**Product**
A palm-sized radio-controlled toy quadcopter with light-up propeller guards, for beginners aged 14 and over who fly indoors and at dusk.

**Why**
Our toy brands want one craft that survives a learner's crashes and shows which way it points in the dark.

**Volume and cost**
- 200,000 a year.
- Factory cost US$ 10, without hand transmitter and charger.
- We mould and assemble small plastic toys. At most two moulds may have moving side cores, and the line uses one size of screwdriver.

**Size and mass**
- Within 150 mm wide, 155 mm long and 55 mm high, propellers fitted.
- No more than 70 g ready to fly.

**Flight**
- 6 minutes of hover on a charge, at 17 W.
- Full thrust at least 1.2 times the weight near the end of a charge.
- Takes off, holds its height and lands at one key press on the transmitter.

**Knocks and safety**
- Survives falls from 2 m on to a hard floor.
- A flat wall touches a guard before a propeller.
- A blocked propeller's motor shuts off within 0.5 s.

**Use**
- Each guard glows in its own colour.
- The battery comes out without tools and cannot go in the wrong way round.
- Fingers can change a propeller.
- The nose carries a dummy camera that tilts by hand from level to at least 50° down, and stays where it is set.

**Must work with**
- Our 2.4 GHz hand transmitter, at 50 m.
- Our USB charging lead for one 3.7 V lithium cell, with a polarised two-pole plug at 3 mm pitch. The battery charges outside the craft.

# The design

**What has to be lifted**

Mass decides nearly everything. Craft of this size come out near 53 g. My own sum is less kind: motors 13.2, propellers 1.3, battery pack 15.3, board 2.4, shells 10.9, frames 6.4, guards 9.0, nose and screws 3.8, together 62.3 g before leads. I therefore specify 63.4 g at take-off and judge lift at that, so each rotor carries 15.9 g in hover. A 2 m fall brings 0.063 × 9.81 × 2 = 1.2 J.

The propeller is 46 mm across. At 55 mm, each rotor axis moves out 4.5 mm and each outer rim another 4.5 mm, so the craft grows from 136 to 154 mm and misses the width limit. At 40 mm, hover power rises roughly with the inverse of diameter, to 17.6 × 46/40 = 20.2 W, and misses the power limit by 3.2 W.

I expect 20 g and 1 mN m from this propeller at 30,000 rpm. Hover then needs about 26,700 rpm and 0.79 mN m. A brushed coreless motor, 7 × 20 mm and wound for 65,000 rpm unloaded, is rated at 0.9 mN m continuously and 1.55 mN m at a 3 A limit. Brushless motors would last longer, but each needs a three-phase driver, and the US$ 10 aim rules them out. A gear stage adds parts and labour; direct drive already suits the speed. With the resistance of pack and wiring counted, I estimate 105 g of lift from a full cell and 82 g at 3.5 V.

**A battery through a 16 mm waist**

The rotor openings have a 25.5 mm radius, 2.5 mm more than the blades. They scallop the fuselage, and between the rear rotors, 67 mm apart, 67 − 51 = 16 mm is left. The cell is 9 × 20 × 37 mm and 450 mAh. Laid flat it would make the craft about 11 mm wider, 147 mm in all, and lengthen the rear beam to save height that I don't need. So it stands on edge in a case 11.4 mm wide across its side walls.

The pack slides in from the tail, since the dummy camera fills the nose. A beam joining the rear arms at the front arms' height would run straight through it. I therefore raise the rear rotors by 8 mm: the rear beam's underside is at 26.7 mm and the pack's top at 25.85 mm.

Two flanges on the pack run under lipped rails, and the tail window has grooves only at the bottom, so an upside-down pack is refused. Two sprung tongues drop barbs into the floor. Each is 1.2 mm thick, about 9 mm long to its barb and deflects 0.75 mm: 1.5 × 1.2 × 0.75 / 9² = 1.7 % strain, which polypropylene (PP) takes repeatedly. The cell has 0.45 mm on each side for swelling, filled by foam.

**Frames that carry the knocks**

Arms moulded into the lower body would save two pieces, but a broken arm would scrap the body. I make a front and a rear frame instead, each with two motor pods, two arms, guard rings and a beam through the fuselage. Each can be built up on the bench with motors and guards. Four tabs per frame are clamped under the shell screws.

The front beam narrows to 3.5 mm behind the nose recess. There it is an open channel 3.6 mm deep with 0.9 mm walls and a section modulus of about 4.5 mm³. Full thrust of 0.26 N at 36.5 mm gives 9.5 N mm, or 2 MPa. Crashes govern, not flight.

That is why shells, frames, guards, caps and case are PP. ABS would be stiffer, but it is less forgiving in a crash and about 16 % denser: some 4.7 g more over 29 g of plastic, which would take the end-of-charge thrust ratio down to 82/68.1 = 1.20, with nothing to spare. The nose ball and its lens are ABS, because they are glued and PP glues badly.

**Moulds without side cores**

At 200,000 a year every plastic piece that we make is injection moulded, with walls of 0.7 to 1.1 mm and draft mostly between 0.6° and 1°. Arms and beams are channels open at the top, so frames need only a stepped parting. A snap-on cap roofs each arm and traps its motor. The battery case splits lengthwise for the same reason. Only the lower body has a slide, for the battery window and the start of the rail grooves. The power key is a tongue cut into the top cover, which saves a separate button.

Propellers are pressed on 1 mm shafts. The bore is 0.91 to 0.97 mm over its last 2 mm only, so that it grips yet fingers should manage to pull it off, which samples must show. One pip marks clockwise parts and two mark anticlockwise ones, on blade and arm alike.

**Light, wiring and the nose**

Milky PP spreads the light of four addressable LEDs on a flexible strip in each guard. The strip is pinched between ribs, without glue. Its three leads enter at the guard's wide root. Two 28 AWG motor leads rise in a duct beside each pod and run inside the arm to a 3 A plug.

The flight board, 19.2 × 48 × 0.8 mm, lies above the pack. The battery plug is soldered beneath it and drops into a bulkhead, so the only supply leads are the two inside the pack, and the bulkhead takes the push of the pack. The controller reads a shunt in each motor's branch, keeps the current to 3 A and so notices a blocked rotor. The total limit is 12.4 A, under the cell's 0.45 × 30 = 13.5 A and the 15 A at which its protection cuts. A barometer under foam serves height hold. The antenna is a 31 mm quarter wave.

The nose ball turns on two 3 mm pins between canopy and lower body. An O-ring on the left pin, squeezed by 0.18 mm, gives the friction; a stop pin in a notch limits travel to 60°.

**Putting it together**

Strips go into guards, guards on to frames, then motors and caps. Both frames drop into the lower body, followed by board, plugs and ball. Top cover and canopy press on and hold while nine screws go in from below. Propellers and pack come last. All 21 screws are 1.4 mm with the same cross slot. Replacing a light means opening the shells.

**Check against the brief**

The larger cell and the mass savings called for below are not in the model yet.

- Size: met, 136 × 140 × 48 mm against 150 × 155 × 55 mm.
- Mass: met by estimate, about 63.4 g with leads against 70 g. The first samples must be weighed.
- Hover power: narrowly missed by estimate. At 62 g the craft would hover on 3.7 V × 4.6 A = 17 W, but the guards' fences add 1.4 g and make it 17 × (63.4/62)^1.5 = 17.6 W, or 4.75 A. That 1.4 g has to be saved elsewhere; the power is to be tested.
- Hover time: missed. 0.45 Ah / 4.75 A = 5.7 minutes with the cell run flat, less with any reserve. A 500 mAh cell adds about 1.2 g and takes hover to 18.1 W, so before release it must go in with that 1.2 g and the fences' 1.4 g, together 2.6 g, saved elsewhere: 0.5 Ah / 4.6 A = 6.5 minutes at 17 W, again run flat. After 6 minutes only 8 % is left in the cell, so the time is to be tested. Where to save, and the longer cell's room beside the latch, have to be worked out.
- Thrust: 82/63.4 = 1.3 by estimate, against 1.2; to be tested. The propeller figure needs a thrust stand before tooling. Full thrust exceeds the motors' continuous torque, so it is for short bursts.
- Wall contact: met; the rims stand about 6 mm outside the blade tips. The front guards droop outward by 8°, however, and their blades run about 6 mm above the guard's top face at the opening's outer edge, where a finger from the side could reach them. The rear blades run about 2 mm above their guards' rear edge. So a fence, 0.9 mm thick at its foot and moulded with the guard, stands round each opening and ends level, 1 mm above the blades. It hides them from the side, the front and behind, and leaves the frames as they are. A finger can still reach in from above or below. That hazard stays open: blade strikes have to be tested before release, and if they injure, the openings need bars across them, whose mass and loss of thrust must then be worked out.
- Falls: to be tested. The rear guards' narrow tail tabs are the first place to look.
- Blocked motor: set to 0.2 s at the current limit; to be tested.
- One-key take-off, height hold and landing, and 50 m range: to be tested.
- Guard colours: met, each strip is addressed separately.
- Battery: met, thumb latch and keyed window.
- Propeller change: the 0.03 to 0.09 mm interference is a wide spread for fingers; pull-off force to be tested.
- Nose: travel met, from level to 60° down against 50°; holding friction to be tested.
- Charging lead: met in voltage, poles and 3 mm pitch; the fit of the socket's key with the lead's plug is to be tested.
- Side cores: met, one mould of the two allowed. Screwdriver: met, one size.
- Volume: all 17 kinds of moulded piece suit it, though four different guards mean four sets of cavities.
- Cost: not costed; US$ 10 stays open until parts and labour are priced. Brushed motors, direct drive and plain moulds serve it.

design.py (build123d, millimetres) builds the pieces and their assembly, and ends with product, the parts list, where each made piece names the folder of its shop programs. Its other words: bodies: what moves as one, the first standing still; joins: how the copies of a body hold; joints: a tree, each at 0 in the pose drawn; holds_by: the pair that keeps a setting, or hand, or load; stops: copies that meet at the end of a range; followers: pushed along until they touch; cables: drawn only; order: each copy with the way it comes from, and how far; show: about six seconds of the product at work; limbs: a latch, tab or flap that bends as part of its piece; yearly: how many are made in a year; spec: the ratings, loads, sizes and flows of such a product; drives: what moves each axis; balances: it walks, flies, swims or balances; tolerances: datums, sizes and fits that matter, by piece. Part 1 of 2:

FILE: design.py
"""Toy quadcopter with lit propeller guards. The nose points to -y, and +x is the craft's left side."""
from functools import cache
from math import asin, copysign, cos, degrees, hypot, radians, tan
from typing import NamedTuple

from build123d import *


WALL = 0.7  # covers, guards, pods, caps, hubs and ribs
BODY_WALL = 0.85  # lower body
CASE_WALL = 0.75  # battery case
ARM_WALL = 0.9  # arms and beams
DRAFT = 1.0
RIB_DRAFT = 0.6
POD_DRAFT = 0.8
PLAY = 0.1

# Tapping screws 1.4 mm
SCREW_D, SCREW_HEAD_D, SCREW_HEAD_H = 1.4, 2.7, 1.15
SHELL_SCREW, SHORT_SCREW = 6, 4
PILOT_D, CLEAR_D, BORE_D, BOSS_D, SEAT = 1.1, 1.6, 3.1, 2.8, 1.0


class Station(NamedTuple):
    """The left rotor of one end of the craft, with its guard."""
    x: float
    y: float
    foot: float  # height of the pod's lower end
    guard_top: float  # height of the guard's top face on the rotor's axis
    tilt: float  # the guard droops outward by this angle
    pitch: float  # and its front edge by this one
    outline: list  # the guard's corners (x, y, radius), from the rotor's axis
    screws: list  # the guard's two screws (x, y)
    pegs: list  # and its two pegs, the second of which ties it to the narrow root
    roots: list  # the two tabs under shell screws that hold the frame (x, y, z)
    strip_turn: float  # direction of the middle of the LED strip
    lead_y: float  # where the light's lead enters the fuselage


FRONT = Station(36.5, -35, 0, 29.7, 8, 3, [(-28, 36, 2), (-28, -21.7, 2), (31.5, -42, 14.5), (28.8, 25.8, 12)],
                [(-11.5, 29), (21.5, -26.5)], [(22, 21), (-19.9, -20.5)], [(10.6, -10.5, 27.6), (10.9, -52, 25.7)], -7, -4.5)
REAR = Station(33.5, 35, 8, 40.2, -8, -2, [(-29.5, -34.3, 2), (24.2, -28.3, 10), (37, 35.4, 10.5), (-20.7, 27.2, 8), (-29.5, 3, 2)],
               [(-9.5, -28), (26, 26)], [(18.5, -23.3), (-19.2, 21.2)], [(10.6, 14, 31.6), (7.4, 45.9, 29.9)], 5, 7.5)

# Guards
OPENING_R, GUARD_H, GUARD_EDGE = 25.5, 5.4, 1.2
GUARD_DENT = (-20, -15.3, 24.5, 30.5, 1.0)  # a wedge sunk into the front guards: x, x, y, y, depth at its rear
FENCE_TOP, FENCE_T = 34.4, 1.0  # a fence round each opening ends level, 1 mm above the blades; height from the pod's lower end
STRUT_W, STRUT_H, STRUT_ANGLE, STRUT_Z = 1.2, 2.0, 60, 21
TAB_W, TAB_T, TAB_REACH, HEEL = 4.4, 1.8, 3, 1.4  # the guards' roots; a narrow one stays as thick as its tab until HEEL past the guard's peg
TAIL_TAB = [(-2, -1.9, 1.5), (1.2, -1.9, 0.5), (3.5, 2.7), (6, 5.5), (3.6, 5.5), (0.6, 3.3), (0, 2.2), (-2, 1.6, 1.2)]  # from its screw
STRIP_H, STRIP_T, LED, LED_T, LED_PITCH, STRIP_END = 3.5, 0.2, 2, 0.8, 80, 10  # four 2020 LEDs; pitch and ends in degrees
STRIP_R, STRIP_Z, STRIP_HALF = OPENING_R + WALL + 0.9, -GUARD_H / 2, 1.5 * LED_PITCH + STRIP_END
STRIP_PINCH, STRIP_RIB_H, STRIP_HOOK = 0.04, 3, 1.8
TRAY_R, TRAY_W, TRAY_LOBE = OPENING_R + WALL + PLAY, 2, 3.8  # the ring under a guard's strip and LEDs

# Pods, arms and caps; heights from the pod's lower end
POD_R, POD_SPLIT, POD_TOP, POD_DISH = 5.6, 22.3, 27.8, 0.6
VENT_W, VENT_ANGLES, SLOT_TOP, NOTCH_BOTTOM, CAP_HOLE_D = 2.6, (-90, 0, 90), 8.5, 24, 4.6
ARM_W, ARM_BOTTOM, ARM_TOP, ARM_CHAMFER, ARM_END, COLLAR = 5, 18.7, 26, 1.3, 26.6, 1.6
DUCT_X, DUCT_BOTTOM = 8.4, 4.3
LOOP_X, LOOP_SPAN, LOOP_LEG, LOOP_OUT, LOOP_GAP, LOOP_TOP, LOOP_ANGLE = 14.5, 6.6, 1.2, 1.2, 0.03, 24.3, 27
BARB_Z, BARB, BARB_H, CATCH_PLAY = 20.1, 0.45, 1.6, 0.12
WAIST, WAIST_XS = 1.5, (8.6, 6.4)  # the front beam gives way to the ball's recess
RIB_ANGLES, RIB_W, CRUSH, STEP_R = (50, 130, 230, 310), 0.7, 0.045, 2.7
CAP_PLAY = 0.03  # between the cap's ribs and the motor
PIP_D, PIP_H, PIP_PITCH, BLADE_PIP_R, ARM_PIP_X = 1, 0.3, 2, 7, 17  # one pip under a clockwise blade and its arm, two under the others

# Coreless motor 720
MOTOR_D, MOTOR_L, SHAFT_D, SHAFT_L = 7, 20, 1, 7
MOTOR_TOP = POD_TOP - POD_DISH - WALL - PLAY
MOTOR_BOTTOM = MOTOR_TOP - MOTOR_L

# Propellers; heights from the hub's lower end
PROP_D, HUB_D, HUB_Z, HUB_H, HUB_DOME, PROP_BORE = 46, 7.8, 28.4, 5.2, 2.4, 0.95
PROP_GRIP, PROP_GUIDE = 2, 1.04  # only the bore's last part grips, so that fingers can pull the propeller off
PROP_BORE_TOP, PROP_BORE_LIMITS = MOTOR_TOP + SHAFT_L - HUB_Z, (-0.04, 0.02)  # the bore is tight on the shaft at both limits
# radius, chord ahead, chord behind, height of the leading edge, pitch angle, thickness
BLADE = [(3.3, 2.1, 2.8, 4.7, 31, 1.0), (7, 3.2, 3.9, 4.8, 27, 0.95), (11.5, 3.9, 4.6, 4.8, 21, 0.9), (16, 3.2, 3.5, 4.7, 16, 0.85),
         (20, 2.3, 2.3, 4.7, 13, 0.8), (PROP_D / 2 - 0.1, 1.5, 1.5, 4.7, 11, 0.8)]
BLADE_EDGE = 0.5  # thick enough to fill

# Fuselage
HALF_W, NOSE_Y, TAIL_Y = 13.3, -60.8, 48.5
CHEEK_Y, CHEEK_TIP_X, CHEEK_R, CHEEK_TIP_R = -56.3, 9.3, 3, 1.8
RECESS_X, RECESS_Y, RECESS_R = 8.2, -37.2, 3.5
# y, the shoulder's x and z, z where the flank meets the side
ROOF = [(-63, 11.2, 27.9, 23.5), (-57, 11.2, 33.3, 29), (-51, 11.1, 37.8, 32.5), (-44, 11, 41.7, 35.5), (-35, 10.8, 44.8, 38), (-25, 10.5, 46.7, 40),
        (-13.5, 10.2, 47.5, 40.8), (1, 9.5, 47.2, 40.8), (19, 8.4, 45.3, 39.8), (33, 7.5, 43.3, 38.4), (50, 6.5, 40.2, 36.4)]
CROWN, LEDGE = 0.7, 0.25
SEAM, SEAM_GAP = [(-13.4, 55), (-13.4, 42.2), (-15.6, 39.6), (-23.6, 39.3), (-23.6, 20)], 0.3  # between canopy and top cover (y, z)
SEAM_LAP, SEAM_ROOT = 1.1, 0.9  # the top cover's lip under the canopy
NOSE_SPLIT, MID_SPLIT, TAIL_SPLIT, STEP_YS = 27.5, FRONT.roots[0][2] + TAB_T, REAR.roots[0][2] + TAB_T, (-16, 1.5)  # the shells' joint rises in two steps
LAP_YS, LAP_T, LAP_DEPTH, LAP_H = (-29.5, -20, -0.7, 24.5), 0.8, 1.8, 1.5  # pairs of ribs that reach across the joint
TAIL_PEG_Y, SPIGOT_H, PRESS = 46.6, 1.3, 0.04  # a peg and a spigot keep the covers on until their screws are in
CHIN = [(-63, 22), (-56, 19.8), (-42, 19), (-35, 17.2), (-28, 16.2), (-22, 14.5)]  # the underside of the nose (y, z)
KEEL_X, KEEL_Z, KEEL_FRONT, KEEL_CHAMFER, KEEL_R = 11.6, 2.6, -7.5, 8, 1.5
LUG_Z = 10
FOOT_X, FOOT_Y, FOOT_L, FOOT_W = 6.5, 37.5, 11, 1.4
GROOVE_Y, GROOVE_W, GROOVE_DEPTH, GROOVE_ZS = 4.6, 0.6, 0.15, (22.5, 29.5)
FIN, FIN_T, FIN_EDGE = [(25, 44.4), (34.3, 48.3, 6), (45.2, 47.2, 1.6), (45.7, 39)], 1.6, 0.3  # (y, z, radius)
KEY_Y, KEY_R, KEY_NECK, KEY_L, KEY_SLOT = 0, 4.4, 5.2, 7.8, 0.6
KEY_POST, KEY_GAP, KEY_SWING = 3, 0.3, 2.9
MARK_R, MARK_W, MARK_DEPTH = 3.2, 0.5, 0.15  # the broken ring and bar sunk into the key
CANOPY_SCREW = (0, -29.9, NOSE_SPLIT)
VENTS, VENT_SLOT = [(-35, 12), (-25.8, 18), (-22.6, 18), (-13.6, 14), (-10.2, 14)], 2.2  # y and length, in chin and keel

# Nose ball
BALL_Y, BALL_R, BALL_FLAT, LENS_D, LENS_RIM, LENS_T, LENS_CONE = -52.2, 11.5, 8.0, 10, 0.7, 0.9, 57
LENS_PROUD, LENS_DOME = 0.4, 0.3  # the lens's edge stands out so that it fills
BALL_SPLIT = 36  # the halves meet in a plane that leans forward by this angle
BALL_WALL = 1.1
PIN_D, PIN_ROOT, PIN_END, TILT_RANGE, STOP_R, STOP_D = 3, 6.3, 9.1, 60, 6.6, 2.2
STOP_PIN = Vector(STOP_R, 0).rotate(Axis.Z, -TILT_RANGE / 2 - BALL_SPLIT)
RING_X, RING_CORD, RING_SQUEEZE = 8.6, 1, 0.18  # O-ring 3 x 1 on the left pin
BALL_PEGS, BALL_PEG_L = (6.15, 7.4), 1.2  # in the corners between flats and sphere

# Battery pack with a 902035 cell, 37 long with its protection circuit
CELL_T, CELL_W, CELL_L, CELL_Y, CELL_PLAY = 9, 20, 37, -5.7, 0.3
SWELL, CELL_PAD_T, CELL_PAD_L, CELL_PAD_W = 0.05 * CELL_T, 0.6, 24, 12  # foam fills the room that the cell needs to swell on each side
CELL_FRONT, CELL_REAR = CELL_Y - CELL_PLAY, CELL_Y + CELL_L + CELL_PLAY
PACK_X, PACK_H = CELL_T / 2 + SWELL + CASE_WALL, CELL_W + 0.8 + 2 * CASE_WALL
PACK_Z, PACK_FRONT, BAY_END, GRIP_TOP = KEEL_Z + BODY_WALL + PLAY, -11, 44, 26.8
PACK_TOP, PACK_CHIN, PACK_LAP = PACK_Z + PACK_H, (-6.5, 10.1), 0.6
CELL_LEAD_Z, PACK_SCREWS = 15.2, [(-8.5, 11.7), (CELL_REAR + 2.9, 17)]
PEG_D, BAY_PLAY = 1.4, 0.15
SPACER_YS, SPACER_ZS, SPACER_X = (37.3, 43.2), (9, 24), 3.5  # the empty spacer behind the cell's rear bulkhead is open, for lightness
FLANGE_X, FLANGE_TOP = PACK_X + 0.8, PACK_Z + 0.8
RAIL_X, RAIL_Z, RAIL_Y, RAIL_PITCH, RAIL_GAP, RAIL_LIPS = FLANGE_X + BAY_PLAY, FLANGE_TOP + BAY_PLAY, -4.5, 12, 1.5, 4
TAIL_VENT = (4.5, 31.5, 37)  # x, y, y
LATCH_Y, LATCH_W, LATCH_T, LATCH_BARB, LATCH_BARB_W, LATCH_RAMP, LATCH_ROOF, LATCH_GAP = 41.4, 8, 1.2, 0.85, 6, 1.9, 7.2, 0.8

# Battery connector; two bevelled corners let it mate one way round only
DOCK_Z, DOCK_W, DOCK_H, DOCK_PITCH, DOCK_PIN, DOCK_LEG = 21.5, 7.6, 5, 3, 1.5, 1.25
NOSE_W, NOSE_H, NOSE_L, NOSE_BEVEL = 6.2, 3.6, 4, 1.1
DOCK_NECK, DOCK_REAR, SUPPLY_Y = 5.6, -22, -20.7

# Flight board
BOARD_X, BOARD_FRONT, BOARD_REAR, BOARD_Z, BOARD_T, BOARD_R, BOARD_NOTCH = 9.6, -28, 20, 28.8, 0.8, 2, 2.6
POST_X, BULKHEAD_Y, REST_X, REST_REACH, KEEPER_YS = 7.5, -19, 9, 3.6, (16.4, 18.2)
BOARD_SCREWS = [(POST_X, BULKHEAD_Y), (-POST_X, BULKHEAD_Y)]
BOARD_TOP = BOARD_Z + BOARD_T
SOCKET_PITCH, SOCKET_D, SOCKET_H, SOCKET_END, SOCKET_FLOOR, SOCKET_PIN, PLUG_TOP, PLUG_GRIP = 1.25, 3.2, 4.2, 1.5, 1.2, 0.3, 5.4, 0.04
MATE_PITCH, MATE_W, MATE_MOUTH, MATE_BACK, MATE_H, MATE_FLOOR, MATE_TOP, MATE_WIRE = 1.2, 4.2, -2.5, 2, 1.4, 0.2, 1.6, 1.1  # Pico-EZmate, for the motors
MOTOR_SOCKETS = [(4.6, -24.8), (-4.6, -24.8), (-4, 16.8), (4, 16.8)]
LIGHT_SOCKETS = [(7.4, FRONT.lead_y), (-7.4, FRONT.lead_y), (-7.4, REAR.lead_y), (7.4, REAR.lead_y)]
SUPPLY_PADS, ANTENNA_PAD, BAROMETER = [(-DOCK_PITCH / 2, SUPPLY_Y), (DOCK_PITCH / 2, SUPPLY_Y)], (-7.6, -15), (0, 11.5)
PIN_HOLE, SUPPLY_HOLE, ANTENNA_HOLE = 0.5, DOCK_LEG + 0.25, 0.6
SWITCH_Y, SWITCH_L, SWITCH_W, SWITCH_BODY_H, SWITCH_H, PLUNGER_D, SWITCH_TRAVEL = -1.8, 4.2, 3.2, 1.6, 2.5, 2.2, 0.2
PAD_L, PAD_W, PAD_T, PAD_R = 5.4, 5, 2, 0.8  # the foam over the barometer lies on a frame that is stuck round it
GASKET_T, GASKET_RIM, GASKET_R = 1.2, 1.2, 0.3

BASE = (Align.CENTER, Align.CENTER, Align.MIN)


def lean(height, angle=DRAFT):
    """How far a drafted face moves in over that height."""
    return height * tan(radians(angle))


def both(points):
    """The points and their twins on the right side."""
    return [(side * x, y, *rest) for x, y, *rest in points for side in (1, -1)]


def outline(corners, inset=0.0, plane=Plane.XY):
    """A sketch through the corners (x, y, radius), which run anticlockwise, moved in by inset."""
    points = [Vector(*c[:2]) for c in corners]
    moved = []
    for before, here, after in zip(points[-1:] + points[:-1], points, points[1:] + points[:1]):
        a, b = ((q - p).normalized().rotate(Axis.Z, 90) for p, q in ((before, here), (here, after)))
        moved.append(here + (a + b) * (inset / (1 + a.dot(b))))
    with BuildSketch(plane) as sketch:
        Polygon(*moved, align=None)
        for corner, point in zip(corners, moved):
            if corner[2:] and corner[2] > max(inset, 0):
                fillet(sketch.vertices().sort_by_distance(point)[0], corner[2] - inset)
    return sketch.sketch


def prism(corners, z0, z1, inset=0.0, draft=DRAFT, at=None):
    """A drafted prism that narrows upward (downward if draft is negative) and has the outline's size at height at."""
    at = z0 if at is None else at
    with BuildPart() as solid:
        loft([outline(corners, inset + lean(z - at, draft), Plane.XY.offset(z)) for z in (z0, z1)], ruled=True)
    return solid.part


def rectangle(x0, x1, y0, y1, radius=0):
    (x0, x1), (y0, y1) = sorted((x0, x1)), sorted((y0, y1))
    return [(x0, y0, radius), (x1, y0, radius), (x1, y1, radius), (x0, y1, radius)]


def block(x0, x1, y0, y1, z0, z1, draft=0.0, at=None, radius=0):
    return prism(rectangle(x0, x1, y0, y1, radius), z0, z1, 0, draft, at)


def post(x, y, d, z0, z1, draft=RIB_DRAFT, at=None):
    """A round boss or hole, d across at height at, that narrows upward (downward if draft is negative)."""
    at = z0 if at is None else at
    with BuildPart() as solid:
        with Locations((x, y, z0)):
            if draft:
                Cone(d / 2 - lean(z0 - at, draft), d / 2 - lean(z1 - at, draft), z1 - z0, align=BASE)
            else:
                Cylinder(d / 2, z1 - z0, align=BASE)
    return solid.part


def across(points, half=30.0):
    """A side profile (y, z) drawn right across the fuselage."""
    with BuildPart() as solid:
        with BuildSketch(Plane.YZ):
            Polygon(*points, align=None)
        extrude(amount=half, both=True)
    return solid.part


def pilot(x, y, z, depth):
    """The hole for a tapping screw that enters at z and goes up (down if depth is negative), with its lead-in."""
    way = 1 if depth > 0 else -1
    with BuildPart() as solid:
        with BuildSketch(Plane.XZ):
            Polygon((0, 0), (SCREW_D / 2 + 0.05, 0), (PILOT_D / 2, way * 0.3), (PILOT_D / 2 - lean(abs(depth), RIB_DRAFT), depth), (0, depth), align=None)
        revolve(axis=Axis.Z)
    return Pos(x, y, z) * solid.part


def pips(hand, x, z):
    """The mark of a rotor's hand, which hangs under a face at z."""
    return [post(x + k * PIP_PITCH, 0, PIP_D, z - PIP_H, z + PIP_H, -10) for k in range(1 if hand < 0 else 2)]


def peg(d, length):
    with BuildPart() as solid:
        Cylinder(d / 2, length, align=BASE)
        chamfer(solid.edges().sort_by(Axis.Z)[-1], 0.3)
    return solid.part


# ---------------------------------------------------------------- fuselage skin
SHELL_SCREWS = both(FRONT.roots + REAR.roots) + [CANOPY_SCREW]
HULL = [(HALF_W, TAIL_Y), (-HALF_W, TAIL_Y), (-HALF_W, CHEEK_Y, CHEEK_R),
        (-CHEEK_TIP_X, NOSE_Y, CHEEK_TIP_R), (CHEEK_TIP_X, NOSE_Y, CHEEK_TIP_R), (HALF_W, CHEEK_Y, CHEEK_R)]


@cache
def roof(inset):
    """All that lies under the arched back and its sloping flanks."""
    with BuildPart() as solid:
        for k, (y, x, z, knee) in enumerate(ROOF):
            before, after = ROOF[max(k - 1, 0)], ROOF[min(k + 1, len(ROOF) - 1)]
            rise, flank = (after[2] - before[2]) / (after[0] - before[0]), (z - knee) / (HALF_W - x)
            top, drop = z - inset * hypot(1, rise), inset * hypot(1, flank, rise)
            edge = x - (drop - (z - top)) / flank - (0 if inset else LEDGE)
            out = (HALF_W + 1, knee - flank - drop)
            side = [(edge, top)] + ([] if inset else [(edge + LEDGE / 5, top - LEDGE), (x + LEDGE / flank, top - LEDGE)]) + [out, (out[0], 15)]
            with BuildSketch(Plane.XZ.offset(-y)):
                with BuildLine():
                    Polyline(*side, *[(-u, v) for u, v in reversed(side)])
                    ThreePointArc((-edge, top), (0, top + CROWN), (edge, top))
                make_face()
        loft()
    return solid.part


@cache
def openings(inset, way):
    """The scallops for the four propellers and the recess for the ball; way is 1 for the upper shells and -1 for the lower."""
    cuts = [post(x, y, 2 * (OPENING_R + inset), -2, 52, -way * DRAFT, MID_SPLIT) for x, y in both([(s.x, s.y) for s in (FRONT, REAR)])]
    return cuts + [prism(rectangle(-RECESS_X, RECESS_X, NOSE_Y - 10, RECESS_Y, RECESS_R), 10, 52, -inset, -way * RIB_DRAFT, NOSE_SPLIT)]


@cache
def upper_skin(inset=0.0):
    with BuildPart() as solid:
        add(prism(HULL, 22 - inset, 52, inset, DRAFT, MID_SPLIT))
        add(roof(inset), mode=Mode.INTERSECT)
        add(openings(inset, 1), mode=Mode.SUBTRACT)
    return solid.part


@cache
def lower_skin(inset=0.0):
    top, ledge = 36 + inset, CHIN[-1][1]
    with BuildPart() as keel:
        add(prism(rectangle(-KEEL_X, KEEL_X, -25, TAIL_Y + 5), KEEL_Z + inset, ledge + 2, inset, -DRAFT, ledge))
        fillet(keel.edges().group_by(Axis.Z)[0].filter_by(Axis.Y), KEEL_R - inset)
        front = [(KEEL_FRONT + KEEL_CHAMFER, 2 * KEEL_Z - ledge), (60, 2 * KEEL_Z - ledge), (60, 2 * ledge - KEEL_Z), (KEEL_FRONT - 2 * KEEL_CHAMFER, 2 * ledge - KEEL_Z)]
        extrude(outline(front, inset, Plane.YZ), amount=20, both=True, mode=Mode.INTERSECT)
    with BuildPart() as solid:
        add(prism(HULL, 10, top, inset, -DRAFT, MID_SPLIT))
        extrude(outline(CHIN + [(60, ledge), (60, 45), (CHIN[0][0], 45)], inset, Plane.YZ), amount=20, both=True, mode=Mode.INTERSECT)
        add(keel.part)
        add(openings(inset, -1), mode=Mode.SUBTRACT)
        # the step that the battery's grip fills
        add(prism(rectangle(-20, 20, BAY_END, 70), -2, GRIP_TOP + 2 * PLAY + inset, -inset, RIB_DRAFT, GRIP_TOP), mode=Mode.SUBTRACT)
    return solid.part


def under_joint():
    """All that lies under the stepped joint between the lower body and the upper shells."""
    first, second = STEP_YS
    steps = [(second + 0.5, TAIL_SPLIT), (second - 0.5, MID_SPLIT), (first + 0.5, MID_SPLIT), (first - 0.5, NOSE_SPLIT)]
    return across([(-90, -30), (90, -30), (90, TAIL_SPLIT), *steps, (-90, NOSE_SPLIT)], 60)


def canopy_side(gap=0.0):
    """All that lies on the canopy's side of its seam."""
    seam = [(y + gap + lean(z - 40, 3), z - gap) for y, z in SEAM]
    return across([(-90, seam[0][1]), *seam, (-90, seam[-1][1])], 60)


def root_tab(root, top, play=0.0, draft=0.0):
    """A left frame's tab, from the guard's ring to its shell screw, or with play the notch for it."""
    (x, y, z), half = root, TAB_W / 2
    if y > BAY_END:
        return prism([(x + u, y + v, *radius) for u, v, *radius in TAIL_TAB], z, top, -play, draft)
    inner, outer = max(x - half, PIN_END + 2 * PLAY) if y < RECESS_Y else x - half, HALF_W + TAB_REACH
    return prism([(inner, y - half, half - 0.2), (outer, y - half), (outer, y + half), (inner, y + half, half - 0.2)], z, top, -play, draft)


def on_both_sides(shapes):
    return [twin for shape in shapes for twin in (shape, shape.mirror(Plane.YZ))]


@cache
def upper_notches():
    """Notches in the upper shells' rim for the lights' leads and the rear arms."""
    cuts = [block(HALF_W - 2, HALF_W + 1, s.lead_y - 2, s.lead_y + 2, z - 1, z + 3.9, DRAFT) for s, z in ((FRONT, MID_SPLIT), (REAR, TAIL_SPLIT))]
    half, top = ARM_W / 2 + PLAY, REAR.foot + NOSE_SPLIT
    return on_both_sides(cuts + [block(REAR.x - ARM_END - 1, 10, REAR.y - half, REAR.y + half, TAIL_SPLIT - 1, top, RIB_DRAFT, top)])


def beam_plan(station, reach):
    """The beam that joins a frame's two arms inside the fuselage, from the rotors' line."""
    half, (wide, narrow) = ARM_W / 2, WAIST_XS
    waist = [(-wide, -half), (-narrow, WAIST - half), (narrow, WAIST - half), (wide, -half)] if station is FRONT else []
    return [(-reach, -half), *waist, (reach, -half), (reach, half), (-reach, half)]


@cache
def lower_notches():
    """Notches in the lower body, in which the beams and the roots' tabs lie."""
    cuts = [Pos(0, s.y, s.foot) * prism(beam_plan(s, s.x - OPENING_R + 1), ARM_BOTTOM, 38 - s.foot, -PLAY, -RIB_DRAFT, POD_SPLIT) for s in (FRONT, REAR)]
    return cuts + on_both_sides([root_tab(root, 38, PLAY, -DRAFT) for root in FRONT.roots + REAR.roots])


def screw_wells(grow=0.0):
    """The wells in which the shell screws go up through the lower body."""
    wells = [post(x, y, BORE_D + 2 * grow, 0 if abs(y) < 20 else 12 if y < 0 else GRIP_TOP - 1, z - SEAT + grow, RIB_DRAFT, z - SEAT) for x, y, z in SHELL_SCREWS]
    half = BORE_D / 2 + lean(TAIL_SPLIT, RIB_DRAFT) + grow
    return wells + on_both_sides([block(s.roots[0][0] - 0.3, HALF_W + 2, s.roots[0][1] - half, s.roots[0][1] + half, -1, LUG_Z + grow, RIB_DRAFT, LUG_Z) for s in (FRONT, REAR)])


def pin_seat():
    """The seats of the ball's pins in the cheeks; the left one squeezes the friction ring."""
    with BuildPart() as solid:
        for side, radius in ((1, PIN_D / 2 + RING_CORD - RING_SQUEEZE), (-1, PIN_D / 2 + PLAY)):
            with BuildSketch(Plane.YZ):
                with Locations((BALL_Y, NOSE_SPLIT)):
                    Circle(radius)
            extrude(amount=side * (PIN_END + PLAY))
    return solid.part


def stop_notch(way):
    """The notch in the right cheek's upper (way 1) or lower (way -1) shell, whose end stops the ball's stop pin."""
    end, half = Vector(STOP_R, 0).rotate(Axis.Z, TILT_RANGE / 2), STOP_D / 2
    z = NOSE_SPLIT + way * (end.Y + half)
    return block(-BALL_FLAT, -PIN_END - 0.4, BALL_Y + end.X - half - 0.2, BALL_Y + STOP_R + half + 0.2, *sorted((NOSE_SPLIT - way, z)), way * DRAFT, z)


def lap_ribs(way, ys=LAP_YS):
    """The ribs of the upper (way 1) or lower (way -1) shells, and their tongues, which reach behind the other shell's wall."""
    ribs, tongues = [], []
    for y in ys:
        station = FRONT if y < 0 else REAR
        z = NOSE_SPLIT if y < STEP_YS[0] else MID_SPLIT if y < STEP_YS[1] else TAIL_SPLIT
        turn = asin(max(-1, min(1, (station.y - y) / OPENING_R)))
        x = station.x - OPENING_R * cos(turn)
        at = (Location((x, y, 0), (0, 0, degrees(turn))) if x < HALF_W else Pos(HALF_W, y)) * Pos(0, way * (-1) ** LAP_YS.index(y) * (LAP_T + PLAY) / 2)
        face, tip = way * lean(z - MID_SPLIT) - BODY_WALL - PLAY, z - way * LAP_H
        ribs.append(at * block(-LAP_DEPTH, 0, -LAP_T / 2, LAP_T / 2, *sorted((z, z + way * 32)), -way * RIB_DRAFT, z))
        with BuildPart() as tongue:
            with BuildSketch(Plane.XZ):
                Polygon((-LAP_DEPTH, z), (face, z), (face, tip + way * 0.6), (face - 0.5, tip), (-LAP_DEPTH, tip), align=None)
            extrude(amount=LAP_T / 2, both=True)
        tongues.append(at * tongue.part)
    return on_both_sides(ribs), on_both_sides(tongues)


def bay_window(length=1.0):
    """The opening in the tail for the battery pack; its two grooves take the pack's flanges, so it goes in one way up only."""
    x, floor, top = PACK_X + BAY_PLAY, KEEL_Z + BODY_WALL, PACK_TOP + BAY_PLAY
    with BuildPart() as solid:
        with BuildSketch(Plane.XZ.offset(-(BAY_END - WALL - 0.8))):
            Polygon((0, floor), (RAIL_X, floor), (RAIL_X, RAIL_Z), (x, RAIL_Z), (x, top), (0, top), align=None)
            mirror(about=Plane.YZ)
        extrude(amount=-(length + WALL + 0.8))
    return solid.part


RAIL_SPANS = [(RAIL_Y + k * RAIL_PITCH, RAIL_Y + (k + 1) * RAIL_PITCH - RAIL_GAP) for k in range(RAIL_LIPS)]


def keel_windows():
    """A vent under each pair of the rails' lips, and the window that the pack's latch catches in."""
    catch = (LATCH_BARB_W / 2 + 2 * PLAY, LATCH_Y - LATCH_RAMP - 0.4, LATCH_Y + PLAY)
    return ([block(-RAIL_X, RAIL_X, y0, y1, KEEL_Z - 1, RAIL_Z) for y0, y1 in RAIL_SPANS[:-1]]
            + [block(-x, x, y0, y1, KEEL_Z - 1, PACK_Z) for x, y0, y1 in (TAIL_VENT, catch)])


def chin_vents():
    with BuildPart() as vents:
        with BuildSketch(Plane.XY.offset(KEEL_Z)):
            for y, length in VENTS:
                with Locations((0, y)):
                    SlotOverall(length, VENT_SLOT)
        extrude(amount=CHIN[1][1] - KEEL_Z)
    return vents.part


def rail():
    """The left one of two rails, whose lips guide the pack and hold its flanges down all the way in."""
    x, outer, top = PACK_X + BAY_PLAY, RAIL_X + WALL, RAIL_Z + WALL
    with BuildPart() as solid:
        with BuildSketch(Plane.XZ.offset(-RAIL_Y)):
            Polygon((RAIL_X, KEEL_Z), (outer + lean(top - KEEL_Z, 2), KEEL_Z), (outer, top), (RAIL_X, top), align=None)
        extrude(amount=RAIL_Y - BAY_END)
        for y0, y1 in RAIL_SPANS[:-1]:
            add(prism([(x, y0), (outer, y0), (outer, y1), (x + 0.4, y1), (x, y1 - 1)], RAIL_Z, top, 0, 0))
        add(block(x, outer, RAIL_SPANS[-1][0], BAY_END, RAIL_Z, top))
    return solid.part


def make_lower_body():
    tube_d = BORE_D + 2 * WALL
    dock_top, slot = DOCK_Z + DOCK_H / 2 + 0.5, DOCK_NECK / 2 + PLAY
    ribs, tongues = lap_ribs(-1)
    with BuildPart() as fittings:
        # tubes round the screw wells
        for x, y, z in SHELL_SCREWS:
            add(post(x, y, tube_d, 1, z, RIB_DRAFT, z))
        for well in screw_wells(WALL)[len(SHELL_SCREWS):]:
            add(well)
        # two posts for the board, and a rib on each middle tube, on which it rests beside its switch and its rear sockets
        for x, y in BOARD_SCREWS:
            add(post(x, y, BOSS_D, 1, BOARD_Z, RIB_DRAFT, BOARD_Z))
        for _, y, _ in (FRONT.roots[0], REAR.roots[0]):
            add(on_both_sides([block(REST_X - WALL / 2, REST_X + WALL / 2, y, y + REST_REACH, 1, BOARD_Z, RIB_DRAFT, BOARD_Z)]))
        # a bulkhead between the posts takes the push and pull on the battery plug
        add(block(-POST_X, POST_X, BULKHEAD_Y - WALL / 2, BULKHEAD_Y + WALL / 2, 1, dock_top, RIB_DRAFT, dock_top))
        add(on_both_sides([rail()]))
        add(ribs)
        # the post that takes the top cover's peg
        add(post(0, TAIL_PEG_Y, BOSS_D, GRIP_TOP, TAIL_SPLIT, RIB_DRAFT, TAIL_SPLIT))
        add(lower_skin(WALL / 2), mode=Mode.INTERSECT)
    with BuildPart() as lugs:
        # the tubes' lower ends stand out of the keel
        for x, y, _ in both([FRONT.roots[0], REAR.roots[0]]):
            add(post(x, y, tube_d + 0.3, LUG_Z, CHIN[-1][1] + WALL / 2, -RIB_DRAFT, CHIN[-1][1]))
        add(prism(HULL, 0, MID_SPLIT, PLAY, -DRAFT, MID_SPLIT), mode=Mode.INTERSECT)
    with BuildPart() as body:
        add(lower_skin())
        add(lower_skin(BODY_WALL), mode=Mode.SUBTRACT)
        add(under_joint(), mode=Mode.INTERSECT)
        add([fittings.part, lugs.part])
        add(tongues)
        for x, y in both([(FOOT_X, FOOT_Y)]):
            add(block(x - FOOT_W / 2, x + FOOT_W / 2, y - FOOT_L / 2, y + FOOT_L / 2, 0, KEEL_Z + WALL / 2, -2, radius=FOOT_W / 2 - 0.1))
        # sockets with a lead-in for the canopy's middle boss and the top cover's peg; the board's front edge rests on the first
        add(post(*CANOPY_SCREW[:2], tube_d, NOSE_SPLIT, NOSE_SPLIT + SPIGOT_H))
        for x, y, d, top in ((*CANOPY_SCREW[:2], BOSS_D, NOSE_SPLIT + SPIGOT_H), (0, TAIL_PEG_Y, PEG_D, TAIL_SPLIT)):
            add([post(x, y, d - PRESS, top - SPIGOT_H, top + 1, -RIB_DRAFT), post(x, y, d, top - 0.3, top + 0.1, -40)], mode=Mode.SUBTRACT)
        add(screw_wells(), mode=Mode.SUBTRACT)
        for x, y, z in SHELL_SCREWS:
            add(post(x, y, CLEAR_D, z - 2 * SEAT, z + 1, 0), mode=Mode.SUBTRACT)
        for x, y in BOARD_SCREWS:
            add(pilot(x, y, BOARD_Z, -SHORT_SCREW), mode=Mode.SUBTRACT)
        add(lower_notches(), mode=Mode.SUBTRACT)
        add(pin_seat(), mode=Mode.SUBTRACT)
        add(stop_notch(-1), mode=Mode.SUBTRACT)
        add(bay_window(), mode=Mode.SUBTRACT)
        add(keel_windows(), mode=Mode.SUBTRACT)
        # the battery plug's neck drops into this slot as the board goes down
        with BuildSketch(Plane.XZ.offset(-BULKHEAD_Y)):
            Polygon((0, DOCK_Z - DOCK_H / 2 - PLAY), (slot, DOCK_Z - DOCK_H / 2 - PLAY), (slot + PLAY / 2, dock_top - 1), (slot + 0.7, dock_top), (0, dock_top), align=None)
            mirror(about=Plane.YZ)
        extrude(amount=1, both=True, mode=Mode.SUBTRACT)
        add(chin_vents(), mode=Mode.SUBTRACT)
        # a fine groove either side of each arm
        for s, low in zip((FRONT, REAR), GROOVE_ZS):
            x = s.x - (OPENING_R**2 - GROOVE_Y**2) ** 0.5
            grooves = [block(x - GROOVE_DEPTH, x + 1, y - GROOVE_W / 2, y + GROOVE_W / 2, low, TAIL_SPLIT + 1) for y in (s.y - GROOVE_Y, s.y + GROOVE_Y)]
            add(on_both_sides(grooves), mode=Mode.SUBTRACT)
    return body.part


def upper_shell(screws, laps):
    """The hollow back with bosses for those screws; all but the middle one stand on a frame's tab."""
    ends, half = [(x, y, z + (TAB_T if x else 0)) for x, y, z in screws], BOSS_D / 2
    ribs, tongues = lap_ribs(1, laps)
    with BuildPart() as bosses:
        add(ribs)
        for x, y, z in ends:
            add(post(x, y, BOSS_D, z, 51, -RIB_DRAFT))
            # those at the sides are joined fully to the nearest wall
            if y > BAY_END:
                add(block(x - copysign(half + PLAY, x), 2 * x, y - half - PLAY, TAIL_Y + 2, TAIL_SPLIT, 51, -RIB_DRAFT, radius=1))
            elif x:
                add(block(x * (0.7 if y < RECESS_Y else 1), x * 1.4, y - half + PLAY, y + half - PLAY, z, 51, -RIB_DRAFT))
        add(upper_skin(WALL / 2), mode=Mode.INTERSECT)
    with BuildPart() as shell:
        add(upper_skin())
        add(upper_skin(WALL), mode=Mode.SUBTRACT)
        add(under_joint(), mode=Mode.SUBTRACT)
        add(upper_notches(), mode=Mode.SUBTRACT)
        add(bosses.part)
        add(tongues)
        for x, y, z in ends:
            add(pilot(x, y, z, SHELL_SCREW - SEAT - (TAB_T if x else 0) + 0.7), mode=Mode.SUBTRACT)
    return shell.part


def make_top_cover():
    with BuildPart() as fin:
        extrude(outline([*reversed(FIN), (FIN[0][0], FIN[-1][1])], 0, Plane.YZ), amount=3, both=True)
        add(block(-FIN_T / 2, FIN_T / 2, 20, 50, 38, 50, 2, FIN[0][1]), mode=Mode.INTERSECT)
        fillet([e for e in fin.edges() if abs(e.center().X) > FIN_EDGE and e.center().Z > FIN[-1][1] + 1 and e.center().Y > FIN[0][0] + 1], FIN_EDGE)
        add(roof(WALL / 2), mode=Mode.SUBTRACT)
    with BuildPart() as lip:
        # a lip lies under the canopy's edge and shuts the seam
        add(upper_skin(WALL / 2) - canopy_side(SEAM_GAP / 2))
        add(upper_skin(WALL + PLAY) - canopy_side(-SEAM_LAP))
        add(canopy_side(SEAM_ROOT), mode=Mode.INTERSECT)
        add([upper_skin(2 * WALL + PLAY), under_joint()], mode=Mode.SUBTRACT)
    with BuildPart() as tail_peg:
        # a rib on the tail wall carries the peg
        add(block(-PEG_D / 2 - PLAY, PEG_D / 2 + PLAY, TAIL_PEG_Y - PEG_D / 2 - PLAY, TAIL_Y, TAIL_SPLIT, 45, -RIB_DRAFT))
        add(upper_skin(WALL / 2), mode=Mode.INTERSECT)
        add(Location((0, TAIL_PEG_Y, TAIL_SPLIT), (180, 0, 0)) * peg(PEG_D, SPIGOT_H - PLAY))
    with BuildPart() as posts:
        # two keepers press the board's rear end on to its rests
        add(on_both_sides([block(REST_X - WALL / 2, REST_X + WALL / 2, *KEEPER_YS, BOARD_TOP - PRESS, 50, -RIB_DRAFT)]))
        # two crossed ribs press the switch; they stand clear of it until the key is pushed
        for x, y in ((KEY_POST / 2, WALL / 2), (WALL / 2, KEY_POST / 2)):
            add(block(-x, x, SWITCH_Y - y, SWITCH_Y + y, BOARD_TOP + SWITCH_H + KEY_GAP, 50, -RIB_DRAFT))
        add(roof(WALL / 2), mode=Mode.INTERSECT)
    with BuildPart() as dent:
        with BuildSketch(Plane.XY.offset(45)):
            with Locations((0, KEY_Y)):
                Circle(MARK_R)
                Circle(MARK_R - MARK_W, mode=Mode.SUBTRACT)
            with Locations((0, KEY_Y - 3)):
                Rectangle(3, 3, mode=Mode.SUBTRACT)
            with Locations((0, KEY_Y - MARK_R / 2)):
                SlotOverall(MARK_R + 1, MARK_W, rotation=90)
        extrude(amount=5)
        add(roof(MARK_DEPTH), mode=Mode.SUBTRACT)
    with BuildPart() as cover:
        add(upper_shell([s for s in SHELL_SCREWS if s[1] > SEAM[0][0]], LAP_YS[1:]))
        add(canopy_side(SEAM_GAP / 2), mode=Mode.SUBTRACT)
        add([fin.part, posts.part, lip.part, tail_peg.part])
        # the power key is a tongue, cut free on three sides
        with BuildSketch(Plane.XY.offset(45)):
            for grow, mode in ((KEY_SLOT, Mode.ADD), (0, Mode.SUBTRACT)):
                with Locations((0, KEY_Y)):
                    Circle(KEY_R + grow, mode=mode)
                    Rectangle(KEY_NECK + 2 * grow, KEY_L + KEY_SLOT - grow, align=(Align.CENTER, Align.MIN), mode=mode)
        extrude(amount=5, mode=Mode.SUBTRACT)
        add(dent.part, mode=Mode.SUBTRACT)
    return cover.part


def make_canopy():
    with BuildPart() as canopy:
        add(upper_shell([s for s in SHELL_SCREWS if s[1] < SEAM[0][0]], LAP_YS[:1]))
        add(canopy_side(-SEAM_GAP / 2), mode=Mode.INTERSECT)
        add([pin_seat(), stop_notch(1)], mode=Mode.SUBTRACT)
    return canopy.part


# ---------------------------------------------------------------- guards; origin on the rotor's axis in the top face
def guard_place(station):
    """Where a left guard lies on its frame."""
    return Location((0, 0, station.guard_top - station.foot), (station.pitch, station.tilt, 0))


def fuselage_room(station, gap):
    """What the fuselage takes from a left guard, in the frame's coordinates."""
    return Pos(-station.x, -station.y, -station.foot) * block(-20, HALF_W + gap, -90, TAIL_Y + gap, 5, 60)


def guard_fence(station):
    """The fence that hides the blades, still solid; guard_skin cuts the opening through it."""
    with BuildPart() as fence:
        add(post(0, 0, 2 * (OPENING_R + FENCE_T), -WALL / 2, 14, RIB_DRAFT))
        add(guard_place(station).inverse() * block(-40, 40, -40, 40, 0, FENCE_TOP), mode=Mode.INTERSECT)
    return fence.part


def guard_skin(station, inset=0.0):
    low = -GUARD_H - inset
    with BuildPart() as solid:
        add(prism(station.outline, low, -inset, inset, DRAFT, -GUARD_H))
        fillet(solid.edges().group_by(Axis.Z)[-1], GUARD_EDGE - inset)
        if not inset:
            add(guard_fence(station))
        add(post(0, 0, 2 * (OPENING_R + inset), low - 1, 16, -DRAFT, -GUARD_H), mode=Mode.SUBTRACT)
    return solid.part


def strut_notches():
    half = STRUT_W / 2 + 0.2
    return [Rot(0, 0, angle) * block(OPENING_R - 1, OPENING_R + WALL + 0.3, -half, half, -GUARD_H - 1, -GUARD_H + WALL + PLAY) for angle in (STRUT_ANGLE, -STRUT_ANGLE)]


def tail_notch(station):
    """A rear guard's outer wall sits astride the tail tab, which runs into its heel at full width; in the frame's coordinates."""
    home, reach = Pos(-station.x, -station.y, -station.foot), max(v for _, v, *_ in TAIL_TAB) + PLAY
    return [home * block(x, x + TAB_W, y, y + reach, z - 1, z + TAB_T + PLAY, DRAFT, z + TAB_T) for x, y, z in station.roots if y > BAY_END]


def guard_dent(grow=0.0):
    """The wedge that is sunk into a front guard beside the fuselage."""
    x0, x1, y0, y1, depth = GUARD_DENT
    with BuildPart() as dent:
        add(block(x0 - grow, x1 + grow, y0 - grow, y1 + grow, -depth - grow - 1, 1, -5, 0, radius=0.4 + grow))
        add(across([(2 * y0 - y1, depth - grow), (2 * y1 - y0, -2 * depth - grow), (2 * y1 - y0, 2), (2 * y0 - y1, 2)]), mode=Mode.INTERSECT)
    return dent.part


def strip_rib(face, back, y0=-WALL / 2, y1=WALL / 2):
    """A rib from the radius back to the strip's face, with a lead-in."""
    top, low = -WALL / 2, -WALL - STRIP_RIB_H
    with BuildPart() as rib:
        with BuildSketch(Plane.XZ.offset(-y0)):
            Polygon((back, top), (back, low), (face + copysign(0.4, back - face), low), (face, low + 0.8), (face, top), align=None)
        extrude(amount=y0 - y1)
    return rib.part


def guard_cover(station, side):
    floor, outside = -GUARD_H + WALL, STRIP_R + STRIP_T
    with BuildPart() as ribs:
        # the LED strip is pinched between ribs behind its LEDs and ribs between them, and a hook keeps each end in
        with PolarLocations(0, 4, station.strip_turn - 1.5 * LED_PITCH, 4 * LED_PITCH):
            add(strip_rib(STRIP_R + STRIP_PINCH, OPENING_R))
        with PolarLocations(0, 3, station.strip_turn - LED_PITCH, 3 * LED_PITCH):
            add(strip_rib(outside - STRIP_PINCH, outside + 2.5))
        for way in (1, -1):
            end = Rot(0, 0, station.strip_turn + way * STRIP_HALF)
            add(end * block(OPENING_R, outside + WALL, way * 0.3, way * (0.3 + WALL), -WALL - STRIP_RIB_H, -WALL / 2))
            add(end * strip_rib(outside, outside + WALL, way * 0.3, -way * STRIP_HOOK))
        add(guard_skin(station, WALL / 4), mode=Mode.INTERSECT)
    with BuildPart() as cover:
        add(guard_skin(station))
        add(guard_skin(station, WALL), mode=Mode.SUBTRACT)
        add(ribs.part)
        # two screw bosses and two pegs meet the frame's ring
        for x, y in station.screws:
            add(post(x, y, BOSS_D, floor, -WALL / 2, -DRAFT))
            add(pilot(x, y, floor, SHORT_SCREW - WALL + 0.6), mode=Mode.SUBTRACT)
        for (x, y), length in zip(station.pegs, (WALL, TAB_T + 0.6)):
            add(post(x, y, CLEAR_D + 0.4, floor, -WALL / 2, -DRAFT))
            add(Location((x, y, floor), (180, 0, 0)) * peg(CLEAR_D - PLAY, length))
        if station is FRONT:
            add(guard_dent(WALL) & guard_skin(station, WALL / 2))
            add(guard_dent(), mode=Mode.SUBTRACT)
            # a wall shuts the narrow end, which stands above the cheek
            end = (HALF_W + PLAY - station.x) / cos(radians(station.tilt)) - lean(floor, station.tilt) + WALL
            add(block(end - 2, end, station.outline[1][1] - 5, 0, floor + 0.4, 0, -DRAFT) & guard_skin(station, WALL / 2))
        add(strut_notches() + [guard_place(station).inverse() * notch for notch in tail_notch(station)], mode=Mode.SUBTRACT)
        add(guard_place(station).inverse() * fuselage_room(station, PLAY), mode=Mode.SUBTRACT)
        if side < 0:
            mirror(about=Plane.YZ, mode=Mode.REPLACE)
    return cover.part


# ---------------------------------------------------------------- frames and caps; a pod has its origin at its lower end, and its arm toward -x
def pod_room(share=1.0):
    """The inside of pod, duct and arm, behind that share of their walls."""
    inset, half = share * WALL, ARM_W / 2 - share * ARM_WALL
    with BuildPart() as room:
        add(post(0, 0, 2 * (POD_R - inset), -1, POD_SPLIT + 1, -POD_DRAFT, POD_SPLIT))
        add(block(-DUCT_X + inset, 0, -half, half, DUCT_BOTTOM + inset, POD_SPLIT + 1, -POD_DRAFT, POD_SPLIT))
        add(block(-ARM_END - 1, -DUCT_X + 2, -half, half, ARM_BOTTOM + share * ARM_WALL, POD_SPLIT + 1, -POD_DRAFT, POD_SPLIT))
    return room.part


def foot_slots():
    with BuildPart() as slots:
        with PolarLocations(0, len(VENT_ANGLES), VENT_ANGLES[0], 270):
            add(block(POD_R - 1.8, POD_R + 1, -VENT_W / 2, VENT_W / 2, -2, SLOT_TOP, DRAFT, SLOT_TOP))
    return slots.part


@cache
def pod():
    half, loop_gap = ARM_W / 2, LOOP_SPAN - LOOP_LEG - 2 * PLAY
    with BuildPart() as rib:
        # a crush rib with a narrow crest, a lead-in and a step for the motor
        grip, wall, side = MOTOR_D / 2 - CRUSH, POD_R - WALL * 0.7, RIB_W / 2
        add(prism([(grip - 0.3, 0), (grip + 0.7, -side), (POD_R, -side), (POD_R, side), (grip + 0.7, side)], MOTOR_BOTTOM - 1, POD_SPLIT, 0, POD_DRAFT, POD_SPLIT - 4))
        add(block(0, POD_R, -side, side, 0, MOTOR_BOTTOM, POD_DRAFT, POD_SPLIT))
        with BuildSketch(Plane.XZ):
            Polygon((STEP_R, 0), (wall - lean(POD_SPLIT, POD_DRAFT), 0), (wall, POD_SPLIT - 0.3), (grip + 0.6, POD_SPLIT - 0.3), (grip + PLAY, POD_SPLIT - 1.5),
                    (grip, MOTOR_TOP - MOTOR_L / 2), (grip, MOTOR_BOTTOM), (STEP_R + lean(MOTOR_BOTTOM), MOTOR_BOTTOM), align=None)
        extrude(amount=1, both=True, mode=Mode.INTERSECT)
    with BuildPart() as barb:
        with BuildSketch(Plane.XZ):
            Polygon((POD_R - 0.15, BARB_Z), (POD_R + BARB, BARB_Z), (POD_R + BARB, BARB_Z + 0.4), (POD_R - 0.15, BARB_Z + BARB_H + 0.4), align=None)
        revolve(axis=Axis.Z, revolution_arc=2 * LOOP_ANGLE - 20)
    with BuildPart() as solid:
        add(post(0, 0, 2 * POD_R, 0, POD_SPLIT, -POD_DRAFT, POD_SPLIT))
        add(block(-DUCT_X, 0, -half, half, DUCT_BOTTOM, ARM_BOTTOM, -POD_DRAFT, ARM_BOTTOM))
        add(block(-ARM_END, 0, -half, half, ARM_BOTTOM, POD_SPLIT))
        add(pod_room(), mode=Mode.SUBTRACT)
        add(foot_slots(), mode=Mode.SUBTRACT)
        add([Rot(0, 0, angle) * rib.part for angle in RIB_ANGLES])
        add(Rot(0, 0, 10 - LOOP_ANGLE) * barb.part)
        with BuildSketch(Plane.YZ.offset(-LOOP_X)):
            Polygon((half, BARB_Z), (half + BARB, BARB_Z), (half + BARB, BARB_Z + 0.4), (half, BARB_Z + BARB_H), align=None)
            mirror(about=Plane.YZ)
        extrude(amount=loop_gap / 2, both=True)
    return solid.part


def strut_line(station, angle):
    """A strut's plane, and the ends (radius, z) of its upper edge."""
    end = (guard_place(station) * Pos(Vector(TRAY_R, 0, WALL - GUARD_H - PLAY).rotate(Axis.Z, angle))).position
    way = Vector(end.X, end.Y).normalized()
    return Plane((0, 0, 0), x_dir=way, z_dir=way.cross(Vector(0, 0, 1))), (POD_R - WALL / 2, STRUT_Z + 0.8), (hypot(end.X, end.Y), end.Z)

def half_frame(station):
    """The left pod with its arm, its struts and the ring that carries the guard."""
    place, home = guard_place(station), Pos(-station.x, -station.y, -station.foot)
    with BuildPart() as channel:
        with BuildSketch(Plane.XY.offset(-GUARD_H - 3)):
            add(outline(station.outline, WALL + PLAY))
            Circle(TRAY_R, mode=Mode.SUBTRACT)
        extrude(amount=6)
    wide, narrow = (Vector(x - station.x, y - station.y) for x, y, _ in station.roots)
    with BuildPart() as tray:
        # a ring under the strip, with a lobe to each screw and peg and a plate from the wide root to the first screw
        with BuildSketch(Plane.XY.offset(-GUARD_H)):
            Circle(TRAY_R + TRAY_W)
            for x, y in station.screws + station.pegs:
                SlotCenterPoint((x / 2, y / 2), (x, y), TRAY_LOBE)
            Polygon((wide.X, 0), station.screws[0], (wide.X, wide.Y + copysign(TAB_W, wide.Y)), align=None)
        extrude(amount=WALL)
        # the heel runs from the narrow root to the guard's second peg, and thins out there
        reach = (Vector(station.pegs[1]) - narrow).length + HEEL
        add(post(narrow.X, narrow.Y, 2 * reach, WALL - GUARD_H - TAB_T, WALL - GUARD_H, -30))
        add(channel.part, mode=Mode.INTERSECT)
        for x, y in station.screws + station.pegs:
            add(post(x, y, CLEAR_D, -GUARD_H - 3, 0, 0), mode=Mode.SUBTRACT)
    with BuildPart() as tabs:
        for root in station.roots:
            add(home * root_tab(root, root[2] + TAB_T))
            add(home * post(*root[:2], CLEAR_D, root[2] - 1, root[2] + 3, 0), mode=Mode.SUBTRACT)
        add(fuselage_room(station, PLAY) + place * channel.part + tail_notch(station), mode=Mode.INTERSECT)
    with BuildPart() as solid:
        add(place * tray.part)
        add(fuselage_room(station, PLAY), mode=Mode.SUBTRACT)
        add(tabs.part)
        add(pod())
        for angle in (STRUT_ANGLE, -STRUT_ANGLE):
            plane, (r0, z0), (r1, z1) = strut_line(station, angle)
            with BuildSketch(plane):
                Polygon((r0, z0), (r0, z0 - STRUT_H), (r1 - WALL, z1 - STRUT_H + 0.2), (r1 + 0.4, z1 - STRUT_H + 0.4),
                        (r1 + 2, z1 - WALL + 0.1), (r1 + 2, z1 - 0.3), (r1 - WALL - 0.5, z1 - 0.2), align=None)
            extrude(amount=STRUT_W / 2, both=True)
    return solid.part


def beam_room(station, inset=ARM_WALL):
    return prism(beam_plan(station, station.x - ARM_END + 2), ARM_BOTTOM + inset, POD_SPLIT + 1, inset, -RIB_DRAFT, POD_SPLIT)


def frame(station):
    """Origin midway between the pods' lower ends."""
    with BuildPart() as solid:
        # a beam makes both sides one piece, so that the shells carry none of the arms' bending
        add(prism(beam_plan(station, station.x - ARM_END), ARM_BOTTOM, POD_SPLIT, 0, 0))
        add(beam_room(station), mode=Mode.SUBTRACT)
        add(on_both_sides([Pos(station.x, 0, 0) * half_frame(station)]))
        for _, s, side, hand, *_ in CORNERS:
            if s is station:
                add(pips(hand, side * ARM_PIP_X, ARM_BOTTOM))
    return solid.part


def cap_skin(inset=0.0):
    half, low, top, edge = ARM_W / 2, POD_SPLIT - inset, ARM_TOP, ARM_CHAMFER
    with BuildPart() as solid:
        with BuildSketch(Plane.XZ):
            if inset:
                Polygon((0, low), (POD_R - inset, low), (POD_R - inset - 0.1, POD_TOP - POD_DISH - inset), (0, POD_TOP - POD_DISH - inset), align=None)
            else:
                Polygon((0, low), (POD_R, low), (POD_R - 0.1, POD_TOP - 0.3), (POD_R - 0.4, POD_TOP),
                        (MOTOR_D / 2, POD_TOP - POD_DISH), (0, POD_TOP - POD_DISH), align=None)
        revolve(axis=Axis.Z)
        side = half - lean(top - edge - POD_SPLIT)
        section = [(-half, POD_SPLIT - 2 * inset), (half, POD_SPLIT - 2 * inset), (side, top - edge), (half - edge, top), (edge - half, top), (-side, top - edge)]
        extrude(outline(section, inset, Plane.YZ), amount=-ARM_END - inset if inset else COLLAR / 2 - ARM_END)
    return solid.part


def cap_notches():
    with BuildPart() as notch:
        with BuildSketch(Plane.YZ.offset(MOTOR_D / 2 - 0.1)):
            add(outline([(-VENT_W / 2 + 0.15, NOTCH_BOTTOM, 1), (VENT_W / 2 - 0.15, NOTCH_BOTTOM, 1), (VENT_W / 2 + 0.1, POD_TOP + 1), (-VENT_W / 2 - 0.1, POD_TOP + 1)]))
        extrude(amount=POD_R - MOTOR_D / 2 + 0.3)
    return [Rot(0, 0, angle) * notch.part for angle in VENT_ANGLES]


def make_arm_cap():
    half, bar_top = ARM_W / 2, BARB_Z - CATCH_PLAY
    gap = LOOP_GAP + lean(POD_SPLIT - ARM_BOTTOM, RIB_DRAFT)
    with BuildPart() as leg:
        with BuildSketch(Plane.XZ):
            add(outline([(gap, ARM_BOTTOM + 0.5), (gap + 0.3, ARM_BOTTOM), (LOOP_OUT, ARM_BOTTOM, 0.5), (LOOP_OUT - lean(LOOP_TOP - ARM_BOTTOM), LOOP_TOP, 1),
                         (-0.4, LOOP_TOP), (-0.4, POD_SPLIT), (LOOP_GAP, POD_SPLIT)]))
        extrude(amount=LOOP_LEG, both=True)
        add(block(-2, 2, -LOOP_LEG / 2, LOOP_LEG / 2, ARM_BOTTOM - 1, POD_TOP, DRAFT, BARB_Z), mode=Mode.INTERSECT)
    bar = [(gap, ARM_BOTTOM + 0.5), (gap + 0.3, ARM_BOTTOM), (gap + WALL, ARM_BOTTOM), (gap + WALL, bar_top), (gap, bar_top)]
    with BuildPart() as pod_bar:
        revolve(outline([(POD_R + u, v) for u, v in bar], 0, Plane.XZ), Axis.Z, 2 * LOOP_ANGLE)
    with BuildPart() as arm_loop:
        extrude(outline([(half + u, v) for u, v in bar], 0, Plane.YZ.offset(-LOOP_X)), amount=LOOP_SPAN / 2, both=True)
        add([Location((-LOOP_X + way * LOOP_SPAN / 2, half, 0), (0, 0, 90)) * leg.part for way in (1, -1)])
    with BuildPart() as rib:
        # four ribs with a lead-in centre the cap on the motor
        face, roof_z = MOTOR_D / 2 + CAP_PLAY, POD_TOP - POD_DISH - WALL / 2
        with BuildSketch(Plane.XZ):
            Polygon((face + 0.6, POD_SPLIT + PLAY), (POD_R - WALL / 2, POD_SPLIT + PLAY), (POD_R - WALL / 2, roof_z), (face, roof_z), (face, POD_SPLIT + 1.3), align=None)
        extrude(amount=RIB_W, both=True)
        add(block(0, POD_R, -WALL / 2, WALL / 2, POD_SPLIT, POD_TOP, -RIB_DRAFT), mode=Mode.INTERSECT)
    with BuildPart() as cap:
        add(cap_skin())
        # the collar fills the notch in the fuselage
        add(block(-ARM_END, -ARM_END + COLLAR, -half, half, POD_SPLIT, NOSE_SPLIT, DRAFT))
        add(cap_skin(WALL), mode=Mode.SUBTRACT)
        add([Rot(0, 0, angle) * rib.part for angle in RIB_ANGLES])
        add(post(0, 0, CAP_HOLE_D, POD_SPLIT, POD_TOP + 1, 0), mode=Mode.SUBTRACT)
        add(cap_notches(), mode=Mode.SUBTRACT)
        # three loops snap under the frame's barbs
        add([arm_loop.part, arm_loop.part.mirror(Plane.XZ), Rot(0, 0, -LOOP_ANGLE) * pod_bar.part])
        add([Rot(0, 0, way * LOOP_ANGLE) * Pos(POD_R, 0, 0) * leg.part for way in (1, -1)])
    return cap.part


# ---------------------------------------------------------------- propellers; origin at the hub's lower end
def chord(row):
    """The leading and the trailing edge (y, z) of a blade's section."""
    _, ahead, behind, height, pitch, _ = row
    return Vector(ahead, height), Vector(-behind, height - (ahead + behind) * tan(radians(pitch)))


def propeller(hand):
    """hand is 1 for the propeller that turns anticlockwise, seen from above."""
    with BuildPart() as blade:
        for row in BLADE:
            lead, trail = chord(row)
            along, up, edge = trail - lead, (lead - trail).normalized().rotate(Axis.Z, 90), Vector(0, BLADE_EDGE / 2)
            with BuildSketch(Plane.YZ.offset(row[0])):
                with BuildLine():
                    ThreePointArc(lead + edge, lead + along / 2 + up * (row[5] - BLADE_EDGE / 2), trail + edge)
                    Polyline(trail + edge, trail - edge, lead - edge, lead + edge)
                make_face()
        loft()
        for k, pip in enumerate(pips(hand, BLADE_PIP_R, 0)):
            under = blade.part.find_intersection_points(Axis((BLADE_PIP_R + k * PIP_PITCH, 0, 0), (0, 0, 1)))[0][0]
            add(Pos(0, 0, under.Z - PLAY / 2) * pip)
    bore_top, r = PROP_BORE_TOP, HUB_D / 2
    with BuildPart() as prop:
        with BuildSketch(Plane.XZ):
            with BuildLine():
                Polyline((0, HUB_H + HUB_DOME), (0, 0), (r - lean(HUB_H), 0), (r, HUB_H))
                RadiusArc((r, HUB_H), (0, HUB_H + HUB_DOME), -(r**2 + HUB_DOME**2) / (2 * HUB_DOME))
            make_face()
        revolve(axis=Axis.Z)
        add([blade.part, Rot(0, 0, 180) * blade.part])
        # the hub is cored out round the boss that grips the shaft
        with BuildSketch(Plane.XZ):
            Polygon((1.2, 0), (r - WALL - 0.1, 0), (r - WALL - 0.2, HUB_H - 0.3), (1.9, HUB_H + 1), (1.3, HUB_H + 1.1), align=None)
            Polygon((0, 0), (PROP_GUIDE / 2 + 0.3, 0), (PROP_GUIDE / 2, 0.4), (PROP_GUIDE / 2, bore_top - PROP_GRIP - 0.2),
                    (PROP_BORE / 2, bore_top - PROP_GRIP), (PROP_BORE / 2, bore_top), (0, bore_top), align=None)
        revolve(axis=Axis.Z, mode=Mode.SUBTRACT)
        if hand < 0:
            mirror(about=Plane.XZ, mode=Mode.REPLACE)
    return prop.part


# ---------------------------------------------------------------- nose ball; origin at its centre, the halves meet at z = 0
LENS_SEAT = (BALL_R**2 - (LENS_D / 2 + LENS_RIM) ** 2) ** 0.5 - LENS_T
LENS_PLACE = Rot(90 - BALL_SPLIT, 0, 0) * Pos(0, 0, LENS_SEAT)


def ball_skin(way, inset=0.0):
    """The upper (way 1) or lower (way -1) half of the ball with its flats."""
    r, flat = BALL_R - inset, BALL_FLAT - inset
    with BuildPart() as solid:
        Sphere(r, rotation=(0, 90, 0))
        add(block(-flat, flat, -15, 15, *sorted((0, way * 15)), way * RIB_DRAFT, 0), mode=Mode.INTERSECT)
        if way > 0:
            add(LENS_PLACE * post(0, 0, 2 * BALL_R, -inset if inset else LENS_T, 5, 0), mode=Mode.SUBTRACT)
    return solid.part


def pivot_notch():
    """The upper half sits astride the pivot pins."""
    with BuildPart() as notch:
        Cylinder((PIN_D + PLAY / 2) / 2, 2 * PIN_END, rotation=(0, 90, 0))
    return notch.part
